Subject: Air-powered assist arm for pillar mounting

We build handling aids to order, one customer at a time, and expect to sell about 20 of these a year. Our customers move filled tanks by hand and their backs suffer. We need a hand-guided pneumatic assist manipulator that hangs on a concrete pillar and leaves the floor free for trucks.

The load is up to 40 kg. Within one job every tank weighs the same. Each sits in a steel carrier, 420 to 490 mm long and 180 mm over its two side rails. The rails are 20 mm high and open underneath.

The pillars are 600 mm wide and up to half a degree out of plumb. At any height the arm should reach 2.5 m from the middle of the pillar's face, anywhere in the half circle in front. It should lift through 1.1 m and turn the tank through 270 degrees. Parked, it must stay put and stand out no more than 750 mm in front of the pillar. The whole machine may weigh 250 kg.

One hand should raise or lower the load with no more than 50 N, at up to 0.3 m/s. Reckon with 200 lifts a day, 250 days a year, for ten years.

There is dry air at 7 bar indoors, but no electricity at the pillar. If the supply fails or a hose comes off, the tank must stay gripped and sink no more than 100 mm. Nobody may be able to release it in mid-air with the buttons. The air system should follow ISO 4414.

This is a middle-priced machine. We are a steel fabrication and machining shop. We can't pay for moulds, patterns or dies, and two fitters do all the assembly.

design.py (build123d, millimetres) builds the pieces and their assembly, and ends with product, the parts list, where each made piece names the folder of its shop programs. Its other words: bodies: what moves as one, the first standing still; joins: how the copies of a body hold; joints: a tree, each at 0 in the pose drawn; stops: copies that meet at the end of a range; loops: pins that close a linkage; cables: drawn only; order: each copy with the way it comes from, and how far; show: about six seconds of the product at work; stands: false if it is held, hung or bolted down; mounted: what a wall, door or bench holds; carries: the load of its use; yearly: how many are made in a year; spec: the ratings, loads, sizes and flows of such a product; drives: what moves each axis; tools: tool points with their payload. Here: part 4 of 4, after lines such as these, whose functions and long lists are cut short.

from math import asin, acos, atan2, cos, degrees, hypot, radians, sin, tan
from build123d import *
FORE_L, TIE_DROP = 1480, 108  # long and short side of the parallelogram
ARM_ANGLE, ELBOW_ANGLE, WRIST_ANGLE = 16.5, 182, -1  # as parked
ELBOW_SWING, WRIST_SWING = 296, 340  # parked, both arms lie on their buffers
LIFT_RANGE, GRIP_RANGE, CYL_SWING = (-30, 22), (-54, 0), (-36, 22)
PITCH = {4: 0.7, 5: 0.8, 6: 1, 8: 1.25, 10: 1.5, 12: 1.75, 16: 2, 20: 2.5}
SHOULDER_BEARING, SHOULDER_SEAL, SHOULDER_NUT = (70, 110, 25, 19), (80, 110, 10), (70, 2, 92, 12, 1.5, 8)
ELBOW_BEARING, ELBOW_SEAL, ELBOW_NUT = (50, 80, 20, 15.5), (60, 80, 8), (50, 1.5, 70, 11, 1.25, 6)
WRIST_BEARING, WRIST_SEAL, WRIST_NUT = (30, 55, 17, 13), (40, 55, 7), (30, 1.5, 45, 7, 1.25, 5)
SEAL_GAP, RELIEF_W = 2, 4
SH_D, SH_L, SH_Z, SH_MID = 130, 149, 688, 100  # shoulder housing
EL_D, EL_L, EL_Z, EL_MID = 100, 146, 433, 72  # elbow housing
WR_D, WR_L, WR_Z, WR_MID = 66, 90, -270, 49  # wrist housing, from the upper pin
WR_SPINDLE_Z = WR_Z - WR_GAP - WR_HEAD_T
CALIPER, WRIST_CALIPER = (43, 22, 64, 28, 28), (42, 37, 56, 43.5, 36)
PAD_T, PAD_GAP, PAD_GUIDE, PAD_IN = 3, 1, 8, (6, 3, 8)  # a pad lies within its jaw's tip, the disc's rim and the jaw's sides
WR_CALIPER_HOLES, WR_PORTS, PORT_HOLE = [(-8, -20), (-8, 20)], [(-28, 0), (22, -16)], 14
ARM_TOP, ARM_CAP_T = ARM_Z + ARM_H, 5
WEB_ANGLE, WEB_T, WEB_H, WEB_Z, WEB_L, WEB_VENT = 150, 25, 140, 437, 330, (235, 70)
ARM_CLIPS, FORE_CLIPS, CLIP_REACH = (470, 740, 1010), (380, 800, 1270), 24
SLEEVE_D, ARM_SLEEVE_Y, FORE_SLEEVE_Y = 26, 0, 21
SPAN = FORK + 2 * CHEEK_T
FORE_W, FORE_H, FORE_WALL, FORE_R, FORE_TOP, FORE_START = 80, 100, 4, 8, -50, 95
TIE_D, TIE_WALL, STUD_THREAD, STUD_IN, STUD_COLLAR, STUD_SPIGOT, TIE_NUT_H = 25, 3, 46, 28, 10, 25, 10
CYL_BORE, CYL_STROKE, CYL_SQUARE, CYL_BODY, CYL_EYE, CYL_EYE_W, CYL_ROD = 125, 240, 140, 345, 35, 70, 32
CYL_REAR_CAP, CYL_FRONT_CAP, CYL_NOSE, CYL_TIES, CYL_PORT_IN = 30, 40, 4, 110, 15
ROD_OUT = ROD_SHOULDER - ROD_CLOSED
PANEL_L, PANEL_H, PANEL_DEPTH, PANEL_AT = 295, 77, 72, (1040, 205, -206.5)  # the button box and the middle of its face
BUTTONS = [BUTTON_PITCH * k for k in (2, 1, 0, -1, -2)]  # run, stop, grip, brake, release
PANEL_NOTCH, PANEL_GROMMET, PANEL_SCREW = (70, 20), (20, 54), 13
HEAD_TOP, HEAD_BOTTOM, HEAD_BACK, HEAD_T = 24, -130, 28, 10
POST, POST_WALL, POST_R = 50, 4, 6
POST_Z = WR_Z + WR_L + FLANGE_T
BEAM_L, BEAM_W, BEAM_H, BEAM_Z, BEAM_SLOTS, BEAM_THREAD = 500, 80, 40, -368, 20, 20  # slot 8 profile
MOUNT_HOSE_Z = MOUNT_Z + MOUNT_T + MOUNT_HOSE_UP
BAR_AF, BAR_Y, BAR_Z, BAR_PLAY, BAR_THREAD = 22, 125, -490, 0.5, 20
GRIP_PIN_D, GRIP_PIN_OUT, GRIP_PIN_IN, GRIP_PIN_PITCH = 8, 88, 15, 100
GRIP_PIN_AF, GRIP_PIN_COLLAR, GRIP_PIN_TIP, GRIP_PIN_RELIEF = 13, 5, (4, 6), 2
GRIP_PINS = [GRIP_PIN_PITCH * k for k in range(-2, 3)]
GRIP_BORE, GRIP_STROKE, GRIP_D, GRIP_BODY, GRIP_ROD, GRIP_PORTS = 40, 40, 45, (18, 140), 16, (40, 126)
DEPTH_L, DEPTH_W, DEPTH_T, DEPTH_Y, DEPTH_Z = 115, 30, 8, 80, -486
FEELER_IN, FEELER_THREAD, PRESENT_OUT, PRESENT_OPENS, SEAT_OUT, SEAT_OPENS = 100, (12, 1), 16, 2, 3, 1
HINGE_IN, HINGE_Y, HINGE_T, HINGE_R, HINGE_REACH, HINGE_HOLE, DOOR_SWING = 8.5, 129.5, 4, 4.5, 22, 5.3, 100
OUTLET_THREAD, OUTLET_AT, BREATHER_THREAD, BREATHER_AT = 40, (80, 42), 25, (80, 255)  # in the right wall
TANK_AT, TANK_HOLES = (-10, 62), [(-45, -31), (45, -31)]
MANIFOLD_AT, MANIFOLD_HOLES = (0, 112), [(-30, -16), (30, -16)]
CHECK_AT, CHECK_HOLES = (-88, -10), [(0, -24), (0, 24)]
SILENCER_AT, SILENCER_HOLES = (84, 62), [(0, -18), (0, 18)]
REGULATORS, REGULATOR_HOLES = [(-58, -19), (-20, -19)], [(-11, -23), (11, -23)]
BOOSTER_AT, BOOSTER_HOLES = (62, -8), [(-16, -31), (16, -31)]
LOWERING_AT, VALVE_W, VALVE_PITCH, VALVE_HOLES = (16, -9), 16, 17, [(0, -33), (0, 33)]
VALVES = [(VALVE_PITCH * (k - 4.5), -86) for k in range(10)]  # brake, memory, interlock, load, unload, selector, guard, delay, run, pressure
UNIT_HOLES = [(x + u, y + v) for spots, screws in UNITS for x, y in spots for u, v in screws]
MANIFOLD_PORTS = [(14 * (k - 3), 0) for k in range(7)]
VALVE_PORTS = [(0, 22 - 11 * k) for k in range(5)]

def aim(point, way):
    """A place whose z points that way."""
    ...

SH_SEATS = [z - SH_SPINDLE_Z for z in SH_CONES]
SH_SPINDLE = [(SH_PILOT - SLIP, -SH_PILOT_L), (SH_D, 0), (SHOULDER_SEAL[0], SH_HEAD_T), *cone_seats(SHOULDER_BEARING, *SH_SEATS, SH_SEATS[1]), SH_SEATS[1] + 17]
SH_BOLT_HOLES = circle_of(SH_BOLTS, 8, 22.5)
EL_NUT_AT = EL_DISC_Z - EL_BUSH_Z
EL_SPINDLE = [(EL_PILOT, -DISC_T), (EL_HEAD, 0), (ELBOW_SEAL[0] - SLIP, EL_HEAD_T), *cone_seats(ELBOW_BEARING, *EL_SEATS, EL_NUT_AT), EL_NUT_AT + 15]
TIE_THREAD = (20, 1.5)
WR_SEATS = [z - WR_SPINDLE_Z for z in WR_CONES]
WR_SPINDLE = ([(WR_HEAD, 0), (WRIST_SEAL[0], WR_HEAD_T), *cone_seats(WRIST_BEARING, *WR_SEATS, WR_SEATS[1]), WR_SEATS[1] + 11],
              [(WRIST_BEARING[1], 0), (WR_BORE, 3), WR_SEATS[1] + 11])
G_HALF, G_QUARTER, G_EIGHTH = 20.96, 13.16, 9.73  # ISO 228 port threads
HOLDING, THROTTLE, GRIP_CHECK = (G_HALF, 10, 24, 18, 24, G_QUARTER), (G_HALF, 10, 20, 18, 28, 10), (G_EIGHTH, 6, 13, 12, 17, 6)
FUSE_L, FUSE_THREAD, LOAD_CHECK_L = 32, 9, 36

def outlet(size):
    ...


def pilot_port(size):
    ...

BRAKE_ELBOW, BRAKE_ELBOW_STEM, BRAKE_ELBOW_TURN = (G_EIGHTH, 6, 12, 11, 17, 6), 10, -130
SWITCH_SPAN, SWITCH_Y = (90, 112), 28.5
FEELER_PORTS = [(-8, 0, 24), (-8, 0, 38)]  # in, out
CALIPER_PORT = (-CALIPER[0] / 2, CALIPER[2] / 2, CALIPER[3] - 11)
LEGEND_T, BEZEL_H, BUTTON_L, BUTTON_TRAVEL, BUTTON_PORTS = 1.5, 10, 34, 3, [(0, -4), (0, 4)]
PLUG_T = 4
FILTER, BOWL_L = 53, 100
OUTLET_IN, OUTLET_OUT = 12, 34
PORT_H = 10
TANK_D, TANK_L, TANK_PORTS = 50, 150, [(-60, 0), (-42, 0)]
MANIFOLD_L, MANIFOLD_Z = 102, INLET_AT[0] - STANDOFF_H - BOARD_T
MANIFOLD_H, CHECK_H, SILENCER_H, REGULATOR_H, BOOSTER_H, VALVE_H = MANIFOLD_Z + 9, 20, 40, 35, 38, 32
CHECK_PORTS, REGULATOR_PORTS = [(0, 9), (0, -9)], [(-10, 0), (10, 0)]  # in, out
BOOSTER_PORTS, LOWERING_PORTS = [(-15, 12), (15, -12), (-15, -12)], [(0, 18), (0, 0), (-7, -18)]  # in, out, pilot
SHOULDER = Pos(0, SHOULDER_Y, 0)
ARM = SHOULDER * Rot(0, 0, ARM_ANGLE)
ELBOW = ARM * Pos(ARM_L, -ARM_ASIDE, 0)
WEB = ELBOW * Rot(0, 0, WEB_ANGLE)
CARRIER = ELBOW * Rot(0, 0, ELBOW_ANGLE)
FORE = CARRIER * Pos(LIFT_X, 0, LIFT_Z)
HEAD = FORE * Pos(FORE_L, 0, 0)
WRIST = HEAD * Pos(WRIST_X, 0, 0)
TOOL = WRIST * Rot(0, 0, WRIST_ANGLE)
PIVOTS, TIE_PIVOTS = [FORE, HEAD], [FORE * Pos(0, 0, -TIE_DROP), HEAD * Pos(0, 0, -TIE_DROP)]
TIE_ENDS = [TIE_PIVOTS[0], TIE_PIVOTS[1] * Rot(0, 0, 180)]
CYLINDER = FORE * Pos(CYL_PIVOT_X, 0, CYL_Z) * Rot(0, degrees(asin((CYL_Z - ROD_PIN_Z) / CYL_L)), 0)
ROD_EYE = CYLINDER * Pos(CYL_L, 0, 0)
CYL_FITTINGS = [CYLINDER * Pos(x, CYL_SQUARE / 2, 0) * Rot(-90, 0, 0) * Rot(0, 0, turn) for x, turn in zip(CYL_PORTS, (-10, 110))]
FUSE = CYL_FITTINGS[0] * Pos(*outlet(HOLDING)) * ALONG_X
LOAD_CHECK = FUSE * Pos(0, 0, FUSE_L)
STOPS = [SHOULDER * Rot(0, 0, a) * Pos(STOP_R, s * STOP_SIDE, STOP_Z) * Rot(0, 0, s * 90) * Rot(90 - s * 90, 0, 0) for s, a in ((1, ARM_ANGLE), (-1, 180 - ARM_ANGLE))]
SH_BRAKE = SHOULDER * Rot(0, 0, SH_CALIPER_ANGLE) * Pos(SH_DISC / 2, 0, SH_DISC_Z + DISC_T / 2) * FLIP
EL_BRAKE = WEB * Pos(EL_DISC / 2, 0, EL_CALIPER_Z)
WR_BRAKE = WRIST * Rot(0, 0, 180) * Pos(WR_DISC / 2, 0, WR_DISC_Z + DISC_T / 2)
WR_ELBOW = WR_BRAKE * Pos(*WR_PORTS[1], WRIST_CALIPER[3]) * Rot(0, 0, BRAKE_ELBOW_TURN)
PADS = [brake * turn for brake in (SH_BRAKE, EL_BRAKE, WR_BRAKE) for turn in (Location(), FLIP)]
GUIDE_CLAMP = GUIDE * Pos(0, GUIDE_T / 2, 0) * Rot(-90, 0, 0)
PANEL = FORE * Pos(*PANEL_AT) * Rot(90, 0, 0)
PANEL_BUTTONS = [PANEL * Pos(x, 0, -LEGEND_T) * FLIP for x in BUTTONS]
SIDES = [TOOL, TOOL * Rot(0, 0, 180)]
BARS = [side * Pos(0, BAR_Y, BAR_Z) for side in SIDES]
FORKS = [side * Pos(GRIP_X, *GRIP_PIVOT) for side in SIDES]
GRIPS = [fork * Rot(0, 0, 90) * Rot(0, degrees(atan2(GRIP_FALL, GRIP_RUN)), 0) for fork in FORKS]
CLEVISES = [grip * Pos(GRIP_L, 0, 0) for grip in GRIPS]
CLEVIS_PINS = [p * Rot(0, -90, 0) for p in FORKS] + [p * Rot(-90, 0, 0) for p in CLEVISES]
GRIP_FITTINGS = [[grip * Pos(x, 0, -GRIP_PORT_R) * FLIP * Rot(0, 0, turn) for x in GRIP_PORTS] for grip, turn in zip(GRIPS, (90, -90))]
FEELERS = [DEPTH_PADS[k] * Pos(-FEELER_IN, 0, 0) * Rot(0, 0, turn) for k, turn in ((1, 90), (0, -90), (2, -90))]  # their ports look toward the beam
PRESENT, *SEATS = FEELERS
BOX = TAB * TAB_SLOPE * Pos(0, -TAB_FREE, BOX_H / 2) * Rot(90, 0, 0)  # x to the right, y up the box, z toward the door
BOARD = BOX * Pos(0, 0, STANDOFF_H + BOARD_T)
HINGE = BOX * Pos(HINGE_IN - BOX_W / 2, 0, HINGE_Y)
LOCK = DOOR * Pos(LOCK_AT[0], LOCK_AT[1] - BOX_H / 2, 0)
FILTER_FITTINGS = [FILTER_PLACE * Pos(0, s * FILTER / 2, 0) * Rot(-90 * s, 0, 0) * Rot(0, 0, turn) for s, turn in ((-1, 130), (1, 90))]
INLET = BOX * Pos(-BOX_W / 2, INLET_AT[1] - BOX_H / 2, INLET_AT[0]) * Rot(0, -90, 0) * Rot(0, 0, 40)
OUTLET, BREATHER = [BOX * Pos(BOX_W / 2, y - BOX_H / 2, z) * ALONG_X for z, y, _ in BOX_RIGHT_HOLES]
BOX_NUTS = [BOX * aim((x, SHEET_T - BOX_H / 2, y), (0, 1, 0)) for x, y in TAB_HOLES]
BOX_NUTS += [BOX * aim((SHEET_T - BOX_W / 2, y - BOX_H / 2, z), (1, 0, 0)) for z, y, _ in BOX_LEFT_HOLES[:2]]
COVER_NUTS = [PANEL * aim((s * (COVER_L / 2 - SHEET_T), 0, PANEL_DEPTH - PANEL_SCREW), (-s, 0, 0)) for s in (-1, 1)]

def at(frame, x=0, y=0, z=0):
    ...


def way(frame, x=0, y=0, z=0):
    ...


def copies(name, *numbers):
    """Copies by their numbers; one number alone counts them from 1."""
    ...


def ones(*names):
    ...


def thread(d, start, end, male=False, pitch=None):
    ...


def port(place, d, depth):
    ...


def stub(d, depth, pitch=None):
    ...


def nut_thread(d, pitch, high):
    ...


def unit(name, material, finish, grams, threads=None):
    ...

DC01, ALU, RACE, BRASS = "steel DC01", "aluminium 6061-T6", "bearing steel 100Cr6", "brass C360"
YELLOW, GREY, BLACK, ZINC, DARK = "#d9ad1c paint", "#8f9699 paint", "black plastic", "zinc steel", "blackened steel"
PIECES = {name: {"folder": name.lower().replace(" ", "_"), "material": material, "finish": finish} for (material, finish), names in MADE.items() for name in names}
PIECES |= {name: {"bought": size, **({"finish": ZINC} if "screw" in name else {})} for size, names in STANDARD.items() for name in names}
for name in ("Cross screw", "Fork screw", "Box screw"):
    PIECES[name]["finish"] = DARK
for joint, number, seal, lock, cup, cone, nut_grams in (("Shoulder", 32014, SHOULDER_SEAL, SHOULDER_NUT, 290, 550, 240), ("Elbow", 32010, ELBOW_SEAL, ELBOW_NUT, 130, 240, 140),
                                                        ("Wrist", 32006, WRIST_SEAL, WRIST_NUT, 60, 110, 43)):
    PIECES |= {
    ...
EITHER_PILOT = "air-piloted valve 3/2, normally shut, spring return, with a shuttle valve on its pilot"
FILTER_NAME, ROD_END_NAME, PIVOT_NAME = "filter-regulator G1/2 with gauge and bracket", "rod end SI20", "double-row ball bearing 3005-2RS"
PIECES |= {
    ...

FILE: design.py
    "Silencer": unit("exhaust silencer for 10 mm tube", "acetal (POM)", BLACK, 25),
    "Brake valve": unit("air-piloted valve 3/2, normally shut, spring return, G1/8", ALU, "aluminium", 80),
    "Memory valve": unit("air-piloted valve 5/2, two pilots, detented, with manual override, G1/8", ALU, "aluminium", 100),
    "Load valve": unit("air-piloted memory valve 5/2, two pilots of which reset prevails, detented, with manual override, M5", ALU, "aluminium", 90),
    "Selector valve": unit("air-piloted selector valve 3/2, two inlets and one outlet, two pilots, detented", ALU, "aluminium", 90),
    "Lowering valve": unit("air-piloted valve 3/2, normally open, spring return, G1/4, 1300 l/min, with a lockable exhaust needle", ALU, "aluminium", 170),
    "Interlock valve": unit(EITHER_PILOT, ALU, "aluminium", 85),
    "Guard valve": unit(EITHER_PILOT, ALU, "aluminium", 85),
    "Unload valve": unit("pressure-sensing valve 3/2, open below its setting, 1 to 6 bar", ALU, "aluminium", 100),
    "Pressure valve": unit("pressure sequence valve 3/2, normally shut, self-piloted, set from 1 to 6 bar", ALU, "aluminium", 100),
    "Delay valve": unit("pneumatic on-delay valve 3/2, normally shut, self-piloted, 1 to 30 s", ALU, "aluminium", 110),
    "Run valve": unit("self-holding air-piloted valve 3/2, normally shut, drops out with its inlet", ALU, "aluminium", 90),
    "Filter regulator": unit(FILTER_NAME, "aluminium A380", "#8a8a84 paint", 420, [port(aim((0, s * FILTER / 2, 0), (0, s, 0)), G_HALF, 12) for s in (-1, 1)]),
    "Filter knob": unit(FILTER_NAME, "acetal (POM)", BLACK, 60),
    "Filter drain": unit(FILTER_NAME, "acetal (POM)", BLACK, 12),
    "Filter gauge": unit(FILTER_NAME, "ABS", "#2b3c7a plastic", 25),
    "Gauge dial": unit(FILTER_NAME, "ABS", "white plastic", 1),
    "Filter elbow": unit("push-in elbow G1/2 for 8 mm tube", "PBT-GF30", BLACK, 45, stub(G_HALF, 10)),
    "Shut-off valve": unit("lockable venting shut-off valve G1/2 for 6 mm tube", "PBT-GF30", BLACK, 70, stub(G_HALF, 10)),
    "Inlet union": unit("push-in bulkhead elbow M16 x 1 for 8 mm tube", "PBT-GF30", BLACK, 30, stub(16, 20, 1)),
    "Inlet nut": unit("panel nut M16 x 1", BRASS, "nickel", 5, nut_thread(16, 1, 5)),
    "Sleeve gland": unit("cable gland M40 x 1.5, for 19 to 28 mm", "PA6", BLACK, 45, stub(OUTLET_THREAD, OUTLET_IN, 1.5)),
    "Gland nut": unit("gland nut M40 x 1.5", "PA6-GF30", BLACK, 8, nut_thread(OUTLET_THREAD, 1.5, 7)),
    "Breather": unit("sintered bronze breather M25 x 1.5", "sintered bronze", "brass", 55, stub(BREATHER_THREAD, OUTLET_IN, 1.5)),
    "Breather nut": unit("gland nut M25 x 1.5", "PA6-GF30", BLACK, 3, nut_thread(BREATHER_THREAD, 1.5, 6)),
}
for name, size, start, end in (("Shoulder spindle", SHOULDER_NUT, SH_SEATS[1] + 1, SH_SPINDLE[-1]), ("Elbow spindle", ELBOW_NUT, EL_NUT_AT + 1, EL_SPINDLE[-1]),
                               ("Wrist spindle", WRIST_NUT, WR_SEATS[1] + 1, WR_SPINDLE[0][-1]), ("Tie stud", TIE_THREAD, 0, STUD_THREAD - RELIEF_W),
                               ("Grip pin", (GRIP_PIN_D, PITCH[8]), GRIP_PIN_RELIEF, GRIP_PIN_IN)):
    PIECES[name]["threads"] = [thread(size[0], (0, 0, start), (0, 0, end), True, size[1])]
PIECES["Depth pad"]["threads"] = [thread(FEELER_THREAD[0], (-FEELER_IN, 0, 0), (-FEELER_IN, 0, DEPTH_T), pitch=FEELER_THREAD[1])]
PIECES["Pin bar"]["threads"] = [thread(GRIP_PIN_D, (x, 0, -BAR_AF / 2), (x, 0, BAR_AF / 2)) for x in GRIP_PINS]


def pins(name, k, caps):
    """A hinge pin with its two caps and their screws."""
    return [f"{name}-{k}", *copies("Pin cap", caps, caps + 1), *copies("Cap screw", caps, caps + 1)]


def both(name, k):
    return copies(name, 2 * k - 1, 2 * k)


def fives(name, k):
    return copies(name, *range(5 * k - 4, 5 * k + 1))


BODIES = {
    "base": ["Wall plate-1"],
    "first arm": ones("Arm tube", "Arm cap", "Saddle", "Hub", "Stop rib", "Sleeve post", "Sleeve clamp", "Web", "Elbow housing", "Shoulder spindle", "Shoulder washer", "Shoulder nut", "Shoulder disc")
    + copies("Shoulder cone", 2) + copies("Hub screw", 8) + copies("Elbow cup", 2) + copies("Elbow seal", 2) + copies("Buffer", 3, 4) + copies("Horn screw", 2)
    + copies("Hose clip", 3) + copies("Clip screw", 3) + copies("Sleeve screw", 2) + ["Caliper-2", "Brake fitting-2"],
    "carrier": ones("Carrier top", "Carrier bottom", "Carrier back", "Stop pin", "Elbow spindle", "Elbow bush",
                    "Elbow washer", "Elbow nut", "Elbow disc", "Inner spacer", "Rod end ball")
    + copies("Elbow cheek", 2) + copies("Elbow cone", 2) + copies("Elbow screw", 6) + pins("Pivot pin", 1, 1) + pins("Tie pin", 1, 5) + pins("Pivot pin", 3, 9)
    + both("Pivot inner ring", 1) + both("Pivot spacer", 1) + both("Tie spacer", 1) + copies("Eye spacer", 2),
    "forearm": ones("Forearm tube", "Lug pad", "Handle", "Button box", "Button strip", "Button cover", "Grommet", "Stop valve", "Parking valve") + pins("Rod pin", 1, 11)
    + [c for name in ("Elbow gooseneck", "Wrist gooseneck", "Pivot boss", "Lug", "Clamp block", "Clamp cap", "Block screw", "Block nut", "Cover nut", "Side screw")
       for c in copies(name, 2)]
    + copies("Pivot outer ring", 4) + copies("Clamp screw", 4) + copies("Legend plate", 5) + copies("Button valve", 3) + copies("Button nut", 5)
    + copies("Hose clip", 4, 5, 6) + copies("Clip screw", 4, 5, 6),
    "tie rod": ["Tie tube-1"] + copies("Tie stud", 2) + copies("Tie nut", 2) + copies("Rod end", 2),
    "lift barrel": ones("Lift cylinder", "Holding valve", "Flow fuse", "Load check", "Throttle"),
    "lift rod": ones("Lift rod", "Rod nut", "Rod eye"),
    "head": ones("Head plate", "Clamp plate", "Wrist post", "Post plug", "Post flange", "Wrist housing", "Wrist bracket", "Wrist stop", "Wrist seal",
                 "Wrist caliper", "Caliper shim")
    + copies("Wrist cheek", 2) + copies("Post screw", 6) + copies("Flange screw", 6) + copies("Wrist cup", 2) + copies("Wrist caliper screw", 2) + ["Brake fitting-3", "Brake elbow-1"]
    + pins("Pivot pin", 2, 3) + pins("Tie pin", 2, 7) + both("Pivot inner ring", 2) + both("Pivot spacer", 2) + both("Tie spacer", 2) + ["Inner spacer-2", "Rod end ball-2"],
    "gripper": ones("Wrist spindle", "Stop peg", "Wrist washer", "Wrist nut", "Wrist disc", "Mount post", "Post grommet", "Mount plate", "Beam", "Cross plate") + ["Post flange-2"]
    + [c for name in ("Wrist cone", "End plate", "Cross rib", "Pivot fork", "Clevis pin", "Pin clip", "Seat valve") for c in copies(name, 2)] + copies("T-nut", 8)
    + [c for name in ("Mount screw", "Cross screw", "Beam screw", "Bar bush", "Fork screw", "Depth pad") for c in copies(name, 4)]
    + copies("Tool screw", 6) + ["Present valve-1"] + copies("Feeler nut", 3),
    "present plunger": ["Present plunger-1"], "seat plunger 1": ["Seat plunger-1"], "seat plunger 2": ["Seat plunger-2"],
    "door": ones("Door", "Door gasket", "Lock", "Lock nut"), "latch": ones("Lock core", "Lock tongue", "Tongue screw"),
}
BUTTON_CAPS = {"run": "Green button-1", "stop": "Stop button-1", "grip": "Green button-2", "brake": "Parking button-1", "release": "Red button-1"}
BODIES |= {f"{name} button": [cap] for name, cap in BUTTON_CAPS.items()}
BRAKE_PADS = [(f"{swivel} pad {k}", carrier) for swivel, carrier in (("shoulder", "base"), ("elbow", "first arm"), ("wrist", "head")) for k in (1, 2)]
BODIES |= {name: [pad] for (name, _), pad in zip(BRAKE_PADS, copies("Brake piston", 4) + copies("Wrist piston", 2))}
for k, fitting in ((1, "Grip tee"), (2, "Grip elbow")):
    BODIES |= {
        f"bar {k}": [f"Pin bar-{k}", f"Lever-{k}", f"Lever screw-{k}"] + both("Bar screw", k) + fives("Grip pin", k),
        f"grip barrel {k}": [f"Grip cylinder-{k}", f"Grip switch-{k}", f"Grip check-{k}", f"{fitting}-1"],
        f"grip rod {k}": [f"Grip rod-{k}", f"Grip nut-{k}", f"Clevis-{k}", f"Clevis pin-{k + 2}", f"Pin clip-{k + 2}"],
    }


def joined(how, piece, others):
    return [[other, piece, how] for other in others]


JOINS = [
    *joined("weld", "Wall plate-1", ones("Shelf", "Caliper holder") + copies("Gusset", 2) + copies("Stop post", 2)),
    *joined("weld", "Shelf-1", copies("Gusset", 2) + ["Box bracket-1"]),
    *joined("weld", "Arm tube-1", ones("Arm cap", "Saddle", "Sleeve post", "Web")), *joined("weld", "Saddle-1", ones("Hub", "Stop rib")),
    ["Stop rib-1", "Hub-1", "weld"], ["Elbow housing-1", "Web-1", "weld"],
    *joined("weld", "Carrier back-1", ones("Carrier top", "Carrier bottom", "Stop pin") + copies("Elbow cheek", 2)),
    *joined("weld", "Carrier bottom-1", copies("Elbow cheek", 2) + ["Stop pin-1"]),
    *joined("weld", "Forearm tube-1", copies("Elbow gooseneck", 2) + copies("Wrist gooseneck", 2) + ones("Lug pad", "Handle")),
    *joined("weld", "Pivot boss-1", copies("Elbow gooseneck", 2)), *joined("weld", "Pivot boss-2", copies("Wrist gooseneck", 2)),
    *joined("weld", "Lug pad-1", copies("Lug", 2)), ["Handle-1", "Wrist gooseneck-1", "weld"], *joined("weld", "Tie tube-1", copies("Tie stud", 2)),
    *joined("weld", "Head plate-1", copies("Wrist cheek", 2)), ["Wrist post-1", "Post flange-1", "weld"],
    *joined("weld", "Wrist housing-1", ones("Wrist bracket", "Wrist stop")), ["Wrist stop-1", "Wrist bracket-1", "weld"],
    *joined("weld", "Mount post-1", ["Post flange-2", "Mount plate-1"]), *joined("weld", "Cross plate-1", copies("Cross rib", 2)),
    *joined("weld", "Box frame-1", ["Box body-1"] + copies("Box collar", 2) + copies("Hinge lug", 2)),
    *[j for swivel, seals in (("Shoulder", 1), ("Elbow", 2), ("Wrist", 1))
      for j in joined("press", f"{swivel} housing-1", copies(f"{swivel} cup", 2) + copies(f"{swivel} seal", seals))],
    *[j for k in (1, 2) for j in [[f"Eye spacer-{k}", f"Elbow cheek-{k}", "weld"], *joined("weld", f"End plate-{k}", both("Depth pad", k))]],
    ["Stop peg-1", "Wrist spindle-1", "press"], ["Post plug-1", "Wrist post-1", "press"],
    *[j for k in (1, 2) for j in joined("press", f"Pivot boss-{k}", both("Pivot outer ring", k)) + joined("press", f"End plate-{k}", both("Bar bush", k))
      + joined("clamp", "Handle-1", [f"Clamp block-{k}", f"Clamp cap-{k}"])],
    ["Button strip-1", "Button box-1", "weld"], *joined("press", "Button cover-1", copies("Cover nut", 2)),
    *joined("press", "Box body-1", copies("Box nut", 6) + copies("Standoff", 4)), ["Door gasket-1", "Door-1", "glue"],
]


def joint(name, kind, parent, child, frame, axis, span, **more):
    return {"name": name, "type": kind, "on": parent, "moves": child, "at": at(frame), "axis": way(frame, *axis), "range": list(span), **more}


def loop(a, b, frame, axis):
    return {"between": [a, b], "at": at(frame), "axis": way(frame, *axis)}


X, Y, Z, BACK_X_WAY, BACK_Y, BACK_Z = (1, 0, 0), (0, 1, 0), (0, 0, 1), (-1, 0, 0), (0, -1, 0), (0, 0, -1)
SHOULDER_RANGE = (-180 - 2 * ARM_ANGLE, 0)
ELBOW_RANGE = (WEB_ANGLE + 180 - ELBOW_SWING / 2 - ELBOW_ANGLE, WEB_ANGLE + 180 + ELBOW_SWING / 2 - ELBOW_ANGLE)
WRIST_RANGE = (-WRIST_SWING / 2 - WRIST_ANGLE, WRIST_SWING / 2 - WRIST_ANGLE)
OPENED = {"elbow": 120}  # folded, the forearm lies under the bracket and close to the pillar
JOINTS = [
    joint("shoulder", "hinge", "base", "first arm", ARM * Pos(0, 0, SH_Z), Z, SHOULDER_RANGE, after=OPENED),
    joint("elbow", "hinge", "first arm", "carrier", ELBOW * Pos(0, 0, EL_Z), Z, ELBOW_RANGE),
    joint("lift", "hinge", "carrier", "forearm", FORE, BACK_Y, LIFT_RANGE, after=OPENED),
    joint("level", "hinge", "forearm", "head", HEAD, Y, LIFT_RANGE),
    joint("wrist", "hinge", "head", "gripper", WRIST * Pos(0, 0, WR_Z), Z, WRIST_RANGE),
    joint("tie", "hinge", "carrier", "tie rod", TIE_PIVOTS[0], BACK_Y, LIFT_RANGE),
    joint("cylinder swing", "hinge", "carrier", "lift barrel", CYLINDER, BACK_Y, CYL_SWING),
    joint("cylinder stroke", "slide", "lift barrel", "lift rod", CYLINDER, X, (-ROD_OUT, CYL_STROKE - ROD_OUT)),
    *[j for k in (1, 2) for j in (
        joint(f"grip {k}", "hinge", "gripper", f"bar {k}", BARS[k - 1], X, GRIP_RANGE),
        joint(f"grip swing {k}", "hinge", "gripper", f"grip barrel {k}", FORKS[k - 1], X, (-8, 8)),
        joint(f"grip stroke {k}", "slide", f"grip barrel {k}", f"grip rod {k}", GRIPS[k - 1], X, (0, GRIP_STROKE)))],
    *[joint(name, "slide", parent, name, frame, BACK_Z, (0, PAD_GAP), holds_by="load") for (name, parent), frame in zip(BRAKE_PADS, PADS)],
    *[joint(name, "slide", "gripper", name, frame, Z, (0, travel), holds_by="load")
      for name, frame, travel in zip(("present plunger", "seat plunger 1", "seat plunger 2"), FEELERS, (PRESENT_OUT, SEAT_OUT, SEAT_OUT))],
    *[joint(f"{name} button", "slide", "forearm", f"{name} button", frame, BACK_Z, (0, BUTTON_TRAVEL), holds_by="hand") for name, frame in zip(BUTTON_CAPS, PANEL_BUTTONS)],
    joint("door", "hinge", "base", "door", HINGE, BACK_Y, (0, DOOR_SWING), after={"lock": 90}, holds_by="hand"),
    joint("lock", "hinge", "door", "latch", LOCK, Z, (0, 90)),
]
LOOPS = [loop("tie rod", "head", TIE_PIVOTS[1], Y), loop("lift rod", "forearm", ROD_EYE, Y), *[loop(f"grip rod {k}", f"bar {k}", CLEVISES[k - 1], Y) for k in (1, 2)]]
STOP_PAIRS = [("shoulder", SHOULDER_RANGE, "Stop rib-1", ["Buffer-2", "Buffer-1"]), ("elbow", ELBOW_RANGE, "Stop pin-1", ["Buffer-3", "Buffer-4"]),
              ("wrist", WRIST_RANGE, "Stop peg-1", ["Wrist stop-1"] * 2)]

# At 0.5 MPa (peak: 0.7) the lift cylinder pushes with 6.1 kN on a lever of 231 to 274 mm. The tool floats at 0.19 MPa, and with 40 kg at 0.36;
#   over the whole lift that is within 47 N at the piston, which its seals hold, or 9 N at the tool. The lift's "brake" is its two blocking valves
# A grip cylinder pushes with 0.63 kN on a lever of 35 mm when open and 42 when shut. The pins then hook under the rails of the load's carrier:
#   40 kg on rails 180 mm apart asks 10.5 N m of each bar, or 9.5 with friction, against 26.5
# The three swivels are moved and halted by hand. Their brakes are for parking: with both pads and a friction of 0.4 they hold 76, 72 and 42 N m,
#   against 28 at the shoulder from a pillar half a degree out of plumb.
DRIVES = [
    {"joint": "lift", "by": ones("Lift cylinder", "Lift rod"), "rated": 1410, "peak": 1980, "speed": 15, "brake": True},
    *[{"joint": f"grip {k}", "by": [f"Grip cylinder-{k}", f"Grip rod-{k}"], "rated": 22, "peak": 31, "speed": 90} for k in (1, 2)],
]

# ---------------------------------------------------------------- hoses
# There is no electric supply. Dry shop air at 0.7 MPa is let down to 0.5
# Supply: pale 6 mm tube > shut-off valve > filter-regulator > inlet union > manifold.
# Run line: manifold > pressure valve (open above 0.45 MPa) > delay valve (10 s) > stop button > guard valve > run valve, which the run button opens and
#   which then holds itself (4 mm). The run line opens the holding valve and the throttle, and feeds the grip, brake and release buttons.
#   Stop, low air or the guard valve vents it: both ports of the lift cylinder shut both ways, the brakes close, the buttons are dead and the grip stays as it is.
#   A load that is lost then lets the tool rise 0.2 m on the trapped air. Nothing starts again before the booster has had its 10 s and run is pressed.
# Lift: manifold > booster > lowering valve > load check > flow fuse > holding valve > rear port; front port > throttle > silencer (10 mm).
#   If the hose comes off or bursts, the load check shuts below 0.15 MPa; if what is left of the hose keeps more than that, the fuse shuts at 300 l/min,
#   which is 0.48 m/s loaded and 0.76 empty. The rated 0.39 m/s takes 245 l/min loaded.
# Gripper: manifold > check valve > reservoir > memory valve > wrist post and hollow spindle > both grip cylinders (6 mm). The grip button shuts it.
#   A check on each rear port keeps the pins shut if a hose or the supply fails; the line that opens the gripper pilots it.
# Signals: line that shuts the gripper > both grip switches > present valve > "held"; "held" > both seat valves in series > "seated" (4 mm).
#   "Held" sets the load valve to "loaded". It stays so, whatever becomes of "held", until the line that opens the gripper resets it to "empty".
# Balance: loaded or empty regulator > selector valve, which "loaded" and "empty" throw > booster's pilot, which fills in 3 s and vents at once (4 mm).
#   No button chooses the pressure, and a missed load leaves the empty one.
# Guard: "empty" or "held" keeps the guard valve open. If "held" fails under a load, the loaded pressure stays and the cylinder is blocked.
#   The bleed screw then sets the load down, and the memory valve's override, in the locked box, opens the pins.
# Release, as long as it is pressed, makes the lowering valve shut the hose off from the booster and bleed it through a needle, set to 50 l/min:
#   a hanging load creeps down at 0.08 m/s, and floats again when the button is let go. Once the load stands, the pressure falls to the empty one in 5 s.
#   Release also goes through the interlock valve to open the gripper. That valve is shut unless "empty" pilots it, or "seated" through the unload valve,
#   which feels the lift hose and is open below 0.21 MPa: the pins open only with both corners down and less than 6 kg on them.
# Brakes: manifold > brake valve > all three calipers (6 mm). The run line pilots it through the brake button, so the arm parks at a push, and without air.
# Lock-out: the holding valve's bleed screw lets the arm down, the reservoir has a gauge and a cock, and each grip check has a release button.
# The fourteen tubes in the sleeve and the seven to the buttons are drawn as bundles, and branches without their push-in tees
WORLD, HOSE, PALE = Location(), "black rubber", "#e4e0d0 plastic"


def leg(body, frame, *points):
    """Points of a hose on one body: (x, y, z), followed by a direction where a port or clip gives one."""
    return [(body, Vector(at(frame, *p[:3])), Vector(way(frame, *p[3:])) if len(p) > 3 else None) for p in points]


def hose(d, *legs, finish=HOSE):
    points = [p for part in legs for p in part]
    through = []
    for k, (body, point, heading) in enumerate(points):
        if heading is None:
            before, after = points[max(k - 1, 0)][1], points[min(k + 1, len(points) - 1)][1]
            heading = sum(((b - a).normalized() for a, b in ((before, point), (point, after)) if (b - a).length), Vector())
        through.append([body, [round(v, 2) for v in point], [round(v, 4) for v in heading.normalized()]])
    return {"d": d, "finish": finish, "through": through}


def tie(body, frame, a, b):
    """A cable tie round a bundle that runs along the frame's z."""
    return hose(3, leg(body, frame, (a, 0, 0, *Y), (0, b, 0, *BACK_X_WAY), (-a, 0, 0, *BACK_Y), (0, -b, 0, *X), (a, 0, 0, *Y)))


def on_board(place, spot, z):
    """A push-in port that looks toward the door."""
    return place[0] + spot[0], place[1] + spot[1], z + PORT_H


def jumper(d, a, b, rise):
    """A tube that arches between two ports of the valve panel."""
    middle, half, up = (Vector(a) + Vector(b)) / 2, (Vector(b) - Vector(a)) / 2, Vector(0, 0, abs(b[2] - a[2]) / 2 + rise)
    arch = [(*(middle + half * sin(t) + up * cos(t)), *(half * cos(t) - up * sin(t))) for t in map(radians, (-45, 0, 45))]
    return hose(d, leg("base", BOARD, (*a, *Z), *arch, (*b, *BACK_Z)))


def to_sleeve(d, a, k, *bends):
    """A tube from a port to its place in the sleeve; the further it has to go, the higher it arches."""
    mouth = Vector(at(BOARD.inverse() * OUTLET, *SLEEVE_TUBES[d][k], -OUTLET_IN))
    r = 3 * d + (mouth.X - a[0]) / 7 + abs(mouth.Y - a[1]) / 8
    arch = (a[0] + r, (2 * a[1] + mouth.Y) / 3, a[2] + r)
    return hose(d, leg("base", BOARD, (*a, *Z), *(bends or [arch])), leg("base", OUTLET, (*SLEEVE_TUBES[d][k], -OUTLET_IN, *Z)))


def through_wrist(d, x, y, end=1):
    """The legs of a tube from the sleeve's end down the post and the spindle, and toward one end of the beam, below the caliper's path."""
    return [leg("head", HEAD, (SLEEVE_END[0] - 6, 15 + y, 67 + x, *X)), leg("head", WRIST, (x, y, HEAD_TOP + PLUG_T, *BACK_Z), (x, y, POST_Z, *BACK_Z)),
            leg("gripper", TOOL, (x, y, WR_SPINDLE_Z - 4, *BACK_Z), (x, -POST / 2 - 3, MOUNT_HOSE_Z - y, *BACK_Y), (10 * end + x, y - 51, -344),
                (52 * end, y - 58, x - 366), (100 * end + x, y - 60, x - 386))]


def unit_ports(place, spots, z):
    return [on_board(place, spot, z) for spot in spots]


SLEEVE_TUBES = {10: [(5, 5), (-5, 5)], 6: [(-3, -9.5), (-9.5, -2), (4.5, -3.5)],
                4: [(0, -0.5), (11, -0.5), (0, 10.5), (-4.5, -2.5), (9.5, -5), (-8, -7), (-0.5, -4.5), (2, -10.5), (6.5, -8.5)]}
FEED, STORE, CHECK = unit_ports(MANIFOLD_AT, MANIFOLD_PORTS, MANIFOLD_H), unit_ports(TANK_AT, TANK_PORTS, TANK_D), unit_ports(CHECK_AT, CHECK_PORTS, CHECK_H)
EMPTY, LOADED = [unit_ports(place, REGULATOR_PORTS, REGULATOR_H) for place in REGULATORS]
BOOST = unit_ports(BOOSTER_AT, BOOSTER_PORTS, BOOSTER_H)
LOWERING = unit_ports(LOWERING_AT, LOWERING_PORTS, BOOSTER_H)

# Brake valve: in, pilot, out. Memory valve: in, pilots to shut and to open, shut, open. Interlock valve: out, "seated", in, "empty".
# Load valve: in, reset, "held", "loaded", "empty". Unload valve: lift hose, in, out. Selector valve: empty and loaded regulator, out, "loaded", "empty".
# Guard valve: out, "held", in, "empty". Delay valve: in, out. Run valve: pilot, out, in. Pressure valve: in, out.
BRAKE_VALVE, GRIP_VALVE, INTERLOCK, LOAD, UNLOAD, SELECTOR, GUARD, DELAY, RUN, LOW_AIR = [unit_ports(place, VALVE_PORTS, VALVE_H) for place in VALVES]
ARM_SLEEVE_Z, FORE_SLEEVE_Z = ARM_TOP + SLEEVE_D / 2 + 0.2, FORE_TOP + SLEEVE_D / 2 + 0.2
SLEEVE_END, HOSE_TIE, HOSE_DROP = (44, FORE_SLEEVE_Y, 62), (194, 63, -122), [(176, 100, -228), (135, 116, -305)]
CABLES = [
    # the sleeve, with fourteen tubes, keeps above the first arm, clear of the folded forearm. The sleeve post holds it above the shoulder's disc and out of
    # the gap to the pillar. From the gland to the post it is 800 long, and at the far stop it needs 720 with bends of 78; the slack stands out beside the box
    hose(SLEEVE_D,
         leg("base", OUTLET, (0, 0, -OUTLET_IN, *Z), (0, 0, OUTLET_OUT, *Z)),
         leg("base", SHOULDER, (242, -140, 865, 10, 7, 4), (305, -90, 901, 7, 8, 6), (364, -38, 954, 6, 8, 5), (387, 44, 967, -1, 13, -2), (362, 106, 935, -7, 7, -8),
             (299, 117, 877, -9, -4, -7), (235, 91, 821, -8, -3, -11), (197, 83, 736, -1, 0, -6)),
         leg("first arm", GUIDE_CLAMP, (0, 0, SLEEVE_D / 2, *X)),
         leg("first arm", ARM, (237, -28, 596, 8, -5, -6), (302, -45, 576, *X), (391, -16, 582, 12, 5, -1), *[(x, ARM_SLEEVE_Y, ARM_SLEEVE_Z, *X) for x in ARM_CLIPS]),
         leg("first arm", FORE, (17, -115, 40), (-158, -146, 110), (-225, -104, 154)), leg("carrier", FORE, (-230, -29, 184), (-173, 32, 187)),
         leg("forearm", FORE, (-24, 32, 140), (59, 22, 80), (151, 21, 12), (262, 21, -26), *[(x, FORE_SLEEVE_Y, FORE_SLEEVE_Z, *X) for x in FORE_CLIPS]),
         leg("forearm", HEAD, (-108, 26, 3)), leg("head", HEAD, (-28, 21, 52), (*SLEEVE_END, *X))),
    # lift cylinder: a hose and a pilot tube to each port, tied together beside the gooseneck; each hangs in a loop that serves the whole lift
    hose(10, leg("forearm", FORE, (146, 30, 18), (196, 54, -20), (203, 58, -70), (200, 60, -122), (228, 84, -175)), leg("lift barrel", FORE, (248, 120, -232), (222, 121, -266)),
         leg("lift barrel", LOAD_CHECK, (0, 0, LOAD_CHECK_L, *BACK_Z))),
    hose(4, leg("forearm", FORE, (150, 33, 21), (199, 61, -20), (205, 66, -70), (201, 68, -122), (226, 92, -173)),
         leg("lift barrel", FORE, (247, 129, -235), (219, 124, -275), (140, 92, -274)), leg("lift barrel", CYL_FITTINGS[0], (*pilot_port(HOLDING), *BACK_X_WAY))),
    hose(10, leg("forearm", FORE, (140, 28, 20), (184, 54, -20), (192, 58, -70), (189, 60, -122)),
         leg("lift barrel", FORE, *HOSE_DROP, (88, 112, -368), (92, 106, -418), (146, 96, -436), (240, 94, -415), (320, 90, -362)),
         leg("lift barrel", CYL_FITTINGS[1], (*outlet(THROTTLE), *BACK_X_WAY))),
    hose(4, leg("forearm", FORE, (134, 30, 24), (178, 61, -20), (187, 66, -70), (186, 67, -122)),
         leg("lift barrel", FORE, *[(x, y + 7.5, z) for x, y, z in HOSE_DROP], (88, 119.5, -368), (92, 113.5, -418), (146, 103.5, -436), (238, 100, -411), (313, 92, -357)),
         leg("lift barrel", CYL_FITTINGS[1], (*pilot_port(THROTTLE), *BACK_X_WAY))),
    tie("forearm", FORE * Pos(*HOSE_TIE), 14, 11),
    *[tie("lift barrel", FORE * Location(Plane((x, y + 2, z), x_dir=(4, 0, -slant), z_dir=(slant, -1, 4))), 7, 9) for (x, y, z), slant in zip(HOSE_DROP, (1, 2))],
    # brakes
    hose(6, leg("base", OUTLET, (0, 0, OUTLET_OUT + 8, *Z)), leg("base", SHOULDER, (206, -136, 842), (192, -96, 815), (158, -66, 775), (138, -44, 725), (132, -44, 676)),
         leg("base", SH_BRAKE * aim(CALIPER_PORT, Y), (0, 0, 14, *BACK_Z))),
    hose(6, leg("first arm", FORE, (-125, -138, 96), (-69, -70, 113), (-28, 2, 100)), leg("first arm", EL_BRAKE * aim(CALIPER_PORT, Y), (0, 0, 14, *BACK_Z))),
    *[hose(6, leg("head", HEAD, (SLEEVE_END[0], 28, 62 + dz, *X), (90 + dz, 48, 22), (108 + dz, 50, -43), (88 + dz, 50, -106), *bends), leg("head", *end))
      for dz, bends, end in ((4, [(46, 46, -156), (10, 14, -192)], (WR_BRAKE, (*WR_PORTS[0], WRIST_CALIPER[3] + 14, *BACK_Z))),
                             (-4, [(44, 60, -160), (8, 64, -201)], (WR_ELBOW * Pos(0, 0, BRAKE_ELBOW_STEM), (*outlet(BRAKE_ELBOW), *BACK_X_WAY))))],
    # gripper: the lines that shut and open it, and the pilots of its checks
    hose(6, *through_wrist(6, -3.2, 0), leg("gripper", TOOL, (102, -84, -440)), leg("grip barrel 1", GRIP_FITTINGS[0][0], (*outlet(GRIP_CHECK), *BACK_X_WAY))),
    hose(6, *through_wrist(6, 3.2, 0), leg("gripper", TOOL, (106, -28, -450)), leg("grip barrel 1", GRIP_FITTINGS[0][1], (*outlet(GRIP_CHECK), *BACK_X_WAY))),
    hose(6, leg("gripper", TOOL, (101, -72, -416), (84, -58, -462), (36, -44, -466), (2, 10, -463), (-4, 70, -464)),
         leg("grip barrel 2", GRIP_FITTINGS[1][0], (*outlet(GRIP_CHECK), *BACK_X_WAY))),
    hose(6, leg("grip barrel 1", GRIP_FITTINGS[0][1] * Rot(0, 0, 180), (*outlet(GRIP_CHECK), *X)),
         leg("grip barrel 2", GRIP_FITTINGS[1][1], (*outlet(GRIP_CHECK), *BACK_X_WAY))),
    hose(4, leg("gripper", TOOL, (104, -56, -394), (108, -96, -438)), leg("grip barrel 1", GRIP_FITTINGS[0][0], (*pilot_port(GRIP_CHECK), *BACK_X_WAY))),
    hose(4, leg("gripper", TOOL, (0, 0, -472), (-10, 62, -470)), leg("grip barrel 2", GRIP_FITTINGS[1][0], (*pilot_port(GRIP_CHECK), *BACK_X_WAY))),
    # its signals: through both switches and the present valve to "held", and on through both seat valves to "seated"
    *[hose(4, *legs, finish=PALE) for legs in (
        [leg("gripper", TOOL, (-3, 56, -464), (-6, 86, -452), (-19, 74, -435)), leg("grip barrel 2", GRIPS[1], (SWITCH_SPAN[0], SWITCH_Y, 0, *X))],
        [leg("grip barrel 2", GRIPS[1], (SWITCH_SPAN[1], SWITCH_Y, 0, *X)), leg("grip barrel 1", GRIPS[0], (SWITCH_SPAN[1], SWITCH_Y, 0, *BACK_X_WAY))],
        [leg("grip barrel 1", GRIPS[0], (SWITCH_SPAN[0], SWITCH_Y, 0, *BACK_X_WAY)), leg("gripper", TOOL, (26, -70, -454), (58, -76, -468), (112, -56, -472), (144, 10, -466)),
         leg("gripper", PRESENT, (*FEELER_PORTS[0], *X))],
        [*through_wrist(4, 0, -4), leg("gripper", TOOL, (136, -48, -414), (149, 10, -440)), leg("gripper", PRESENT, (*FEELER_PORTS[1], *X))],
        [leg("gripper", TOOL, (149, 10, -440), (152, -30, -456)), leg("gripper", SEATS[0], (*FEELER_PORTS[0], *X))],
        [leg("gripper", SEATS[0], (*FEELER_PORTS[1], *BACK_X_WAY)),
         leg("gripper", TOOL, (142, -42, -430), (120, -42, -398), (80, -44, -383), (-90, -44, -383), (-136, -36, -400), (-149, 10, -444)), leg("gripper", SEATS[1], (*FEELER_PORTS[0], *X))],
        [*through_wrist(4, 0, 4, -1), leg("gripper", TOOL, (-140, -40, -406), (-152, 10, -436)), leg("gripper", SEATS[1], (*FEELER_PORTS[1], *X))])],
    # buttons: the bundle, and two tubes to each valve
    hose(14, leg("forearm", FORE, (660, 28, -34), (760, 52, -36), (870, 98, -62), (984, 145, -94)),
         leg("forearm", PANEL, (0, PANEL_H / 2, PANEL_GROMMET[1], *BACK_Y), (0, 30, PANEL_GROMMET[1], *BACK_Y))),
    *[hose(4, leg("forearm", PANEL, (x / 25, 30, PANEL_GROMMET[1] + y / 2 + 2, *BACK_Y), (x, y, BUTTON_L - LEGEND_T, *BACK_Z))) for x in BUTTONS for _, y in BUTTON_PORTS],
    # supply
    hose(6, leg("base", WORLD, (-427, -100, 420), (-422, -100, 490), (-400, -100, 570), (-347, -100, 666), (-294, -100, 726), (-224, -112, 772), (-172, -142, 790)),
         leg("base", FILTER_FITTINGS[1], (26, 0, 18, *BACK_X_WAY)), finish=PALE),
    hose(8, leg("base", FILTER_FITTINGS[0], (26, 0, 16, *X)), leg("base", BOX, (-205, 59, 107), (-210, 95, 91), (-164, 137, 78)), leg("base", INLET, (22, 0, 20, *BACK_X_WAY))),
    # in the control box
    hose(8, leg("base", INLET, (0, 0, -20, *BACK_Z)), leg("base", BOARD * Pos(*MANIFOLD_AT), (-MANIFOLD_L / 2 - PORT_H, 0, MANIFOLD_Z, *X))),
    jumper(6, FEED[0], CHECK[0], 70), jumper(6, CHECK[1], STORE[0], 30), jumper(6, STORE[1], GRIP_VALVE[0], 34), jumper(6, FEED[1], BRAKE_VALVE[0], 60),
    jumper(4, FEED[2], EMPTY[0], 52), jumper(4, FEED[3], LOADED[0], 52), jumper(4, FEED[4], LOAD[0], 62), jumper(8, FEED[5], BOOST[0], 48), jumper(4, FEED[6], LOW_AIR[0], 42),
    jumper(10, BOOST[1], LOWERING[0], 34), jumper(4, LOWERING[1], UNLOAD[0], 28),
    jumper(4, LOW_AIR[1], DELAY[0], 18), jumper(4, GUARD[0], RUN[2], 20),
    jumper(4, EMPTY[1], SELECTOR[0], 30), jumper(4, LOADED[1], SELECTOR[1], 26), jumper(4, SELECTOR[2], BOOST[2], 34),
    jumper(4, GRIP_VALVE[4], LOAD[1], 24), jumper(4, LOAD[3], SELECTOR[3], 17), jumper(4, INTERLOCK[0], GRIP_VALVE[2], 14), jumper(4, UNLOAD[2], INTERLOCK[1], 18),
    jumper(4, LOAD[4], SELECTOR[4], 17), jumper(4, LOAD[4], GUARD[3], 26), jumper(4, SELECTOR[4], INTERLOCK[3], 26),
    to_sleeve(10, LOWERING[1], 0, (22, -30, 86), (50, -88, 90)), to_sleeve(10, on_board(SILENCER_AT, (0, 0), SILENCER_H), 1, (60, 20, 102), (45, -62, 94)),
    *[to_sleeve(6, a, k) for k, a in enumerate((BRAKE_VALVE[2], GRIP_VALVE[3], GRIP_VALVE[4]))],
    # to the stop button and back, run button, run line, brake button, grip button, release button, held, seated
    *[to_sleeve(4, a, k) for k, ends in enumerate(([DELAY[1]], [GUARD[2]], [RUN[0]], [RUN[1]], [BRAKE_VALVE[1]], [GRIP_VALVE[1]], [LOWERING[2], INTERLOCK[2]],
                                                   [LOAD[2], GUARD[1]], [UNLOAD[1]])) for a in ends],
]


# ---------------------------------------------------------------- order of assembly
def put(names, frame=WORLD, toward=None, travel=60):
    names = [names] if isinstance(names, str) else names
    return {"put": names, "from": way(frame, *toward), "travel": travel} if toward else {"put": names}


def each_along(names, places, toward=Z, travel=40):
    """One step a copy, each along its own axis."""
    return [put(name, place, toward, travel) for name, place in zip(names, places)]


def group(name, *steps):
    return {"group": name, "steps": list(steps)}


def sideways(names, frame, travel):
    """Two copies on a pin along y: the first from +y, the second from -y."""
    return [put(names[0], frame, Y, travel), put(names[1], frame, BACK_Y, travel)]


def pinned(name, k, caps, frame):
    pin, *rest = pins(name, k, caps)
    return [put(pin, frame, Y, SPAN + 10), *sideways(rest[:2], frame, 20), *sideways(rest[2:], frame, 30)]


def bearing_steps(k):
    rings = [[f"Pivot outer ring-{n}", f"Pivot inner ring-{n}"] for n in (2 * k - 1, 2 * k)]
    return [put(rings[0], FORE, Y, 30), put(f"Inner spacer-{k}", FORE, BACK_Y, 90), put(rings[1], FORE, BACK_Y, 30), *sideways(both("Pivot spacer", k), FORE, 20)]


def grip_steps(k, fitting):
    grip = GRIPS[k - 1]
    return [group(f"grip cylinder {k}", put([f"Grip cylinder-{k}", f"Grip rod-{k}", f"Grip switch-{k}"]), put(f"Grip nut-{k}", grip, X, 30), put(f"Clevis-{k}", grip, X, 30),
                  put([f"Grip check-{k}", f"{fitting}-1"], grip, BACK_Z, 15)), put(f"@grip cylinder {k}", WORLD, BACK_Z, 130)]


def end_steps(k, *feelers):
    side = SIDES[k - 1]
    return [group(f"end plate {k}", put(f"End plate-{k}"), put(both("Depth pad", k), side, BACK_X_WAY, 20), put(both("Bar bush", k), side, BACK_X_WAY, 15), *feelers),
            put(f"@end plate {k}", side, X, DEPTH_L + 30), put(both("Beam screw", k), side, X)]


def feeler_steps(name, copy, k):
    return [group(f"feeler {k}", put([f"{name} valve-{copy}", f"{name} plunger-{copy}"]), put(f"Feeler nut-{k}", WORLD, BACK_Z, 35)), put(f"@feeler {k}", WORLD, Z, 30)]


def bar_steps(k):
    side = SIDES[k - 1]
    return [group(f"bar {k}", put(f"Pin bar-{k}"), put(fives("Grip pin", k), WORLD, BACK_Z, 30),
                  put(f"Lever-{k}", WORLD, Z, 20), put(f"Lever screw-{k}", WORLD, Z)),
            put(f"@bar {k}", side, Y, 80), put(f"Bar screw-{2 * k - 1}", side, X), put(f"Bar screw-{2 * k}", side, BACK_X_WAY)]


ORDER = [
    # the wall bracket is welded
    put("Wall plate-1"), put("Shelf-1", WORLD, BACK_Y), put(copies("Gusset", 2), WORLD, Z), put("Box bracket-1", WORLD, Z),
    put("Caliper holder-1", WORLD, BACK_Y), put(copies("Stop post", 2), WORLD, BACK_Y), *each_along(copies("Buffer", 2), STOPS, BACK_X_WAY, 15),
    # shoulder
    group("shoulder housing", put("Shoulder housing-1"), put("Shoulder cup-1", WORLD, BACK_Z), put("Shoulder cup-2", WORLD, Z),
          put("Shoulder cone-1", WORLD, BACK_Z), put("Shoulder seal-1", WORLD, BACK_Z, 20)),
    put("@shoulder housing", WORLD, BACK_Z, 300), put(copies("Housing washer", 6), WORLD, BACK_Z), put(copies("Housing screw", 6), WORLD, BACK_Z),
    # the bracket is anchored to the pillar, and the first arm is hung under it
    put(copies("Anchor", 8), WORLD, Y), put(copies("Anchor washer", 8), WORLD, BACK_Y, 35), put(copies("Anchor nut", 8), WORLD, BACK_Y, 35),
    group("first arm", put("Arm tube-1"), put("Arm cap-1", ARM, BACK_X_WAY), group("hub", put("Saddle-1"), put("Hub-1", WORLD, Z)), put("@hub", WORLD, Z),
          put("Stop rib-1", ARM, X), put("Sleeve post-1", WORLD, Z), put("Web-1", ARM, X), put("Elbow housing-1", WEB, BACK_X_WAY), *sideways(copies("Buffer", 3, 4), WEB, 15),
          put("Sleeve clamp-1", GUIDE_CLAMP, Z, 20), put(copies("Sleeve screw", 2), GUIDE_CLAMP, Z, 45),
          put("Shoulder disc-1", WORLD, Z), put("Shoulder spindle-1", WORLD, Z),
          *[{"put": [name], "path": [[0, 0, -42], way(ARM, x, y)]} for name, (x, y) in zip(copies("Hub screw", 8), SH_BOLT_HOLES)],
          put("Elbow cup-1", WORLD, BACK_Z), put("Elbow cup-2", WORLD, Z), put("Elbow cone-1", WORLD, BACK_Z), put("Elbow cone-2", WORLD, Z),
          put("Elbow seal-1", WORLD, BACK_Z, 20), put("Elbow seal-2", WORLD, Z, 20)),
    put("@first arm", WORLD, BACK_Z, 300), put("Shoulder cone-2", WORLD, Z), put("Shoulder washer-1", WORLD, Z), put("Shoulder nut-1", WORLD, Z),
    put("Shoulder cap-1", WORLD, Z, 20), put(copies("Cover screw", 4), WORLD, Z, 25),
    put(["Caliper-1", *both("Brake piston", 1)], SH_BRAKE, Y, 130), put(copies("Holder screw", 2), SH_BRAKE, X, 25), put("Brake fitting-1", SH_BRAKE, Y, 15),
    # carrier, forearm, tie rod, head and cylinder are pinned together on the bench
    group("parallelogram",
          group("carrier", put("Carrier back-1"), put("Carrier top-1", FORE, BACK_X_WAY), put("Carrier bottom-1", FORE, BACK_X_WAY), *sideways(copies("Elbow cheek", 2), FORE, 30),
                put("Stop pin-1", FORE, BACK_X_WAY), put(copies("Eye spacer", 2), WORLD, BACK_Z)),
          put("@carrier"),
          group("forearm", put("Forearm tube-1"), put(ones("Elbow gooseneck", "Wrist gooseneck"), FORE, Y, 30), put(copies("Pivot boss", 2), FORE, BACK_Y, 30),
                put(["Elbow gooseneck-2", "Wrist gooseneck-2"], FORE, BACK_Y, 30), put("Lug pad-1", WORLD, BACK_Z), put(copies("Lug", 2), WORLD, BACK_Z), put("Handle-1", FORE, Y),
                *bearing_steps(1), *bearing_steps(2), put(copies("Hose clip", 4, 5, 6), WORLD, Z), put(copies("Clip screw", 4, 5, 6), WORLD, Z)),
          put("@forearm", FORE, X, 80), *pinned("Pivot pin", 1, 1, FORE),
          group("tie rod", put("Tie tube-1"), *each_along(copies("Tie stud", 2), TIE_ENDS, BACK_X_WAY), *each_along(copies("Tie nut", 2), TIE_ENDS, BACK_X_WAY),
                *each_along([[f"Rod end-{k}", f"Rod end ball-{k}"] for k in (1, 2)], TIE_ENDS, BACK_X_WAY)),
          put("@tie rod", FORE, X, FORE_L + 60), *sideways(both("Tie spacer", 1), FORE, 55), *pinned("Tie pin", 1, 5, FORE),
          group("head", put("Head plate-1"), put(copies("Wrist cheek", 2), FORE, BACK_X_WAY)), put("@head", FORE, X, 80), *pinned("Pivot pin", 2, 3, FORE),
          *sideways(both("Tie spacer", 2), FORE, 55), *pinned("Tie pin", 2, 7, FORE),
          group("lift cylinder", put(ones("Lift cylinder", "Lift rod")), put("Rod nut-1", CYLINDER, X), put("Rod eye-1", CYLINDER, X),
                put(ones("Holding valve", "Throttle"), FORE, Y, 20), put("Flow fuse-1", FUSE, Z, 15), put("Load check-1", FUSE, Z, 15)),
          put("@lift cylinder", WORLD, BACK_Z, 130), *pinned("Pivot pin", 3, 9, FORE), *pinned("Rod pin", 1, 11, FORE)),
    # elbow
    put("@parallelogram", CARRIER * Rot(0, 0, 45), X, 200),
    put("Elbow spindle-1", WORLD, Z, 210), put("Elbow bush-1", WORLD, BACK_Z), put("Elbow washer-1", WORLD, BACK_Z, 30), put("Elbow nut-1", WORLD, BACK_Z, 30),
    put("Elbow disc-1", WORLD, Z), put(copies("Elbow screw", 6), WORLD, Z),
    put(["Caliper-2", *both("Brake piston", 2)], EL_BRAKE, BACK_Y, 130), put(copies("Horn screw", 2), EL_BRAKE, X, 45), put("Brake fitting-2", EL_BRAKE, Y, 15),
    put(copies("Hose clip", 3), WORLD, Z), put(copies("Clip screw", 3), WORLD, Z),
    # button box
    group("button box", put("Button box-1"), put("Button strip-1", FORE, BACK_Y, 80), put("Grommet-1", WORLD, Z, 15),
          put(copies("Legend plate", 5), FORE, Y, 10),
          put(copies("Button valve", 3) + ["Stop valve-1", "Parking valve-1", *BUTTON_CAPS.values()], FORE, Y, 50), put(copies("Button nut", 5), FORE, BACK_Y, 80),
          put(copies("Clamp block", 2), WORLD, Z), put(copies("Block screw", 2), WORLD, Z), {"put": copies("Block nut", 2), "path": [[0, 0, -10], way(FORE, y=-80)]},
          group("button cover", put("Button cover-1"), *each_along(copies("Cover nut", 2), COVER_NUTS, Z, 10)), put("@button cover", FORE, BACK_Y),
          *each_along(copies("Side screw", 2), COVER_NUTS, BACK_Z, 15)),
    put("@button box", WORLD, BACK_Z), put(copies("Clamp cap", 2), WORLD, Z), put(copies("Clamp screw", 4), WORLD, Z),
    # gripper and wrist
    group("wrist",
          group("mount", put("Mount post-1"), put("Post flange-2", WORLD, Z), put("Mount plate-1", WORLD, BACK_Z)), put("@mount"), put("Wrist disc-1", WORLD, Z),
          group("wrist spindle", put("Wrist spindle-1"), put("Stop peg-1", WORLD, Z)), put("@wrist spindle", WORLD, Z),
          {"put": copies("Tool screw", 3), "path": [[0, 0, -27], way(TOOL, y=40)]}, {"put": copies("Tool screw", 4, 5, 6), "path": [[0, 0, -27], way(TOOL, y=-40)]},
          put("Post grommet-1", TOOL, BACK_Y, 20), group("beam", put("Beam-1"), *[put(f"T-nut-{k}", TOOL, X, BEAM_L) for k in range(1, 9)]), put("@beam", WORLD, BACK_Z),
          {"put": copies("Mount screw", 2), "path": [[0, 0, 19], way(TOOL, -60)]}, {"put": copies("Mount screw", 3, 4), "path": [[0, 0, 19], way(TOOL, 60)]},
          group("cross plate", put("Cross plate-1"), put(copies("Cross rib", 2), WORLD, BACK_Z), put(copies("Pivot fork", 2), WORLD, BACK_Z),
                put(copies("Fork screw", 4), WORLD, BACK_Z)),
          put("@cross plate", WORLD, BACK_Z), put(copies("Cross screw", 4), WORLD, BACK_Z),
          *end_steps(1, *feeler_steps("Present", 1, 1), *feeler_steps("Seat", 1, 2)), *end_steps(2, *feeler_steps("Seat", 2, 3)),
          *grip_steps(1, "Grip tee"), *grip_steps(2, "Grip elbow"), *bar_steps(1), *bar_steps(2),
          *each_along(copies("Clevis pin", 4), CLEVIS_PINS, BACK_Z, 35), *each_along(copies("Pin clip", 4), CLEVIS_PINS, BACK_X_WAY, 18),
          group("wrist housing", put("Wrist housing-1"), put("Wrist bracket-1", WRIST, BACK_X_WAY), put("Wrist stop-1", WRIST, BACK_X_WAY), put("Wrist cup-1", WORLD, BACK_Z),
                put("Wrist cup-2", WORLD, Z), put("Wrist cone-1", WORLD, BACK_Z), put("Wrist seal-1", WORLD, BACK_Z, 20)),
          put("@wrist housing", WORLD, Z, 100), put("Wrist cone-2", WORLD, Z), put("Wrist washer-1", WORLD, Z), put("Wrist nut-1", WORLD, Z),
          group("wrist post", put("Wrist post-1"), put("Post flange-1", WORLD, BACK_Z), put("Post plug-1", WORLD, Z)),
          put("@wrist post", WORLD, Z), put(copies("Flange screw", 6), WORLD, Z),
          put(["Wrist caliper-1", *copies("Wrist piston", 2)], WR_BRAKE, X), put("Caliper shim-1", WR_BRAKE, Y), put(copies("Wrist caliper screw", 2), WORLD, Z),
          put(["Brake fitting-3", "Brake elbow-1"], WORLD, Z, 15)),
    put("@wrist", FORE, X, 300), put("Clamp plate-1", FORE, X), put(copies("Post screw", 6), FORE, X, 80),
    # control box
    group("control box", put("Box body-1"), put(copies("Standoff", 4), BOX, BACK_Z, 15), *each_along(copies("Box nut", 6), BOX_NUTS, Z, 10),
          put("Box frame-1", BOX, Z, 10), *each_along(copies("Box collar", 2), [BOX] * 2), put(copies("Hinge lug", 2), BOX, Z),
          group("valve panel", put("Valve panel-1"),
                put(ones("Reservoir", "Check valve", "Manifold", "Booster", "Silencer", "Lowering valve", "Brake valve", "Memory valve", "Interlock valve", "Load valve",
                         "Unload valve", "Selector valve", "Guard valve", "Pressure valve", "Run valve", "Delay valve") + copies("Balance regulator", 2), BOX, Z),
                put(copies("Unit screw", len(UNIT_HOLES)), BOX, Z, 60)),
          put("@valve panel", BOX, Z, 160), put(copies("Panel screw", 4), BOX, Z, 160),
          put("Inlet union-1", INLET, Z), put("Inlet nut-1", INLET, BACK_Z, 22), put("Sleeve gland-1", OUTLET, Z), put("Gland nut-1", OUTLET, BACK_Z, 26),
          put("Breather-1", BREATHER, Z), put("Breather nut-1", BREATHER, BACK_Z, 26),
          group("filter", put(ones("Filter regulator", "Filter knob", "Filter drain", "Filter gauge", "Gauge dial")),
                *each_along(ones("Filter elbow", "Shut-off valve"), FILTER_FITTINGS, Z, 15)),
          put("@filter", BOX, BACK_X_WAY), put(copies("Box screw", 5, 6), BOX, BACK_X_WAY, 15),
          group("door", put("Door-1"), put("Door gasket-1", BOX, BACK_Z), put(ones("Lock", "Lock core"), BOX, Z), put("Lock nut-1", BOX, BACK_Z),
                put("Lock tongue-1", BOX, BACK_Z), put("Tongue screw-1", BOX, BACK_Z)),
          {"put": ["@door"], "path": [way(BOX, -11), way(BOX, z=60)]}, *sideways(copies("Hinge screw", 2), BOX, 15)),
    put("@control box", BOX, Z, 300), put(copies("Box screw", 4), BOX, BACK_Y, 15),
]

PAYLOAD, SUPPLY_BAR = 40, 7  # kg and bar

product = {
    "name": "Pillar-mounted pneumatic assist manipulator",
    "yearly": 20,
    "pieces": PIECES,
    "bodies": BODIES,
    "joins": JOINS,
    "joints": JOINTS,
    "stops": [{"joint": name, "at": end, "between": [mover, met]} for name, span, mover, pair in STOP_PAIRS for end, met in zip(span, pair)],
    "loops": LOOPS,
    "drives": DRIVES,
    "tools": [{"on": "Beam-1", "at": at(TOOL, z=BAR_Z - BAR_AF / 2 - GRIP_PIN_OUT), "payload_kg": PAYLOAD}],
    "cables": CABLES,
    "order": ORDER,
    "show": [
        {"move": {"shoulder": -55, "elbow": 100}, "seconds": 1.3},
        {"move": {"grip 1": GRIP_RANGE[0], "grip 2": GRIP_RANGE[0]}, "seconds": 0.6},
        {"move": {"lift": 20}, "seconds": 1.1},
        {"move": {"shoulder": -125, "elbow": 200, "wrist": 90}, "seconds": 1.6},
        {"move": {"lift": 3}, "seconds": 1},
        {"move": {"grip 1": 0, "grip 2": 0}, "seconds": 0.6},
    ],
    "carries": [{"on": copies("Grip pin", 10), "newtons": round(9.81 * PAYLOAD)}],
    "stands": False,  # the anchors are set in resin in the pillar, which is not drawn
    "mounted": ["Wall plate-1"] + copies("Anchor", 8),
    "spec": {
        "grams": 200000,
        "loads": [{"in": name, "bar": SUPPLY_BAR} for name in ones("Lift cylinder", "Reservoir") + copies("Grip cylinder", 2)],
        # the payload's moments, on top of the arm's own weight
        "work": [{"drive": "cylinder stroke", "by": "fluid", "out": "lift", "travel": LIFT_RANGE[1] - LIFT_RANGE[0], "newtons": round(9.81 * PAYLOAD * FORE_L), "rated": 6130},
                 {"drive": "grip stroke 1", "by": "fluid", "out": "grip 1", "travel": -GRIP_RANGE[0], "newtons": 10500, "rated": 628}],
        "flows": [{"of": "air", "bar": SUPPLY_BAR, "in": at(LOAD_CHECK, z=LOAD_CHECK_L - 4), "out": at(CYLINDER, CYL_EYE + CYL_REAR_CAP + 10), "bore": 7}],
    },
}
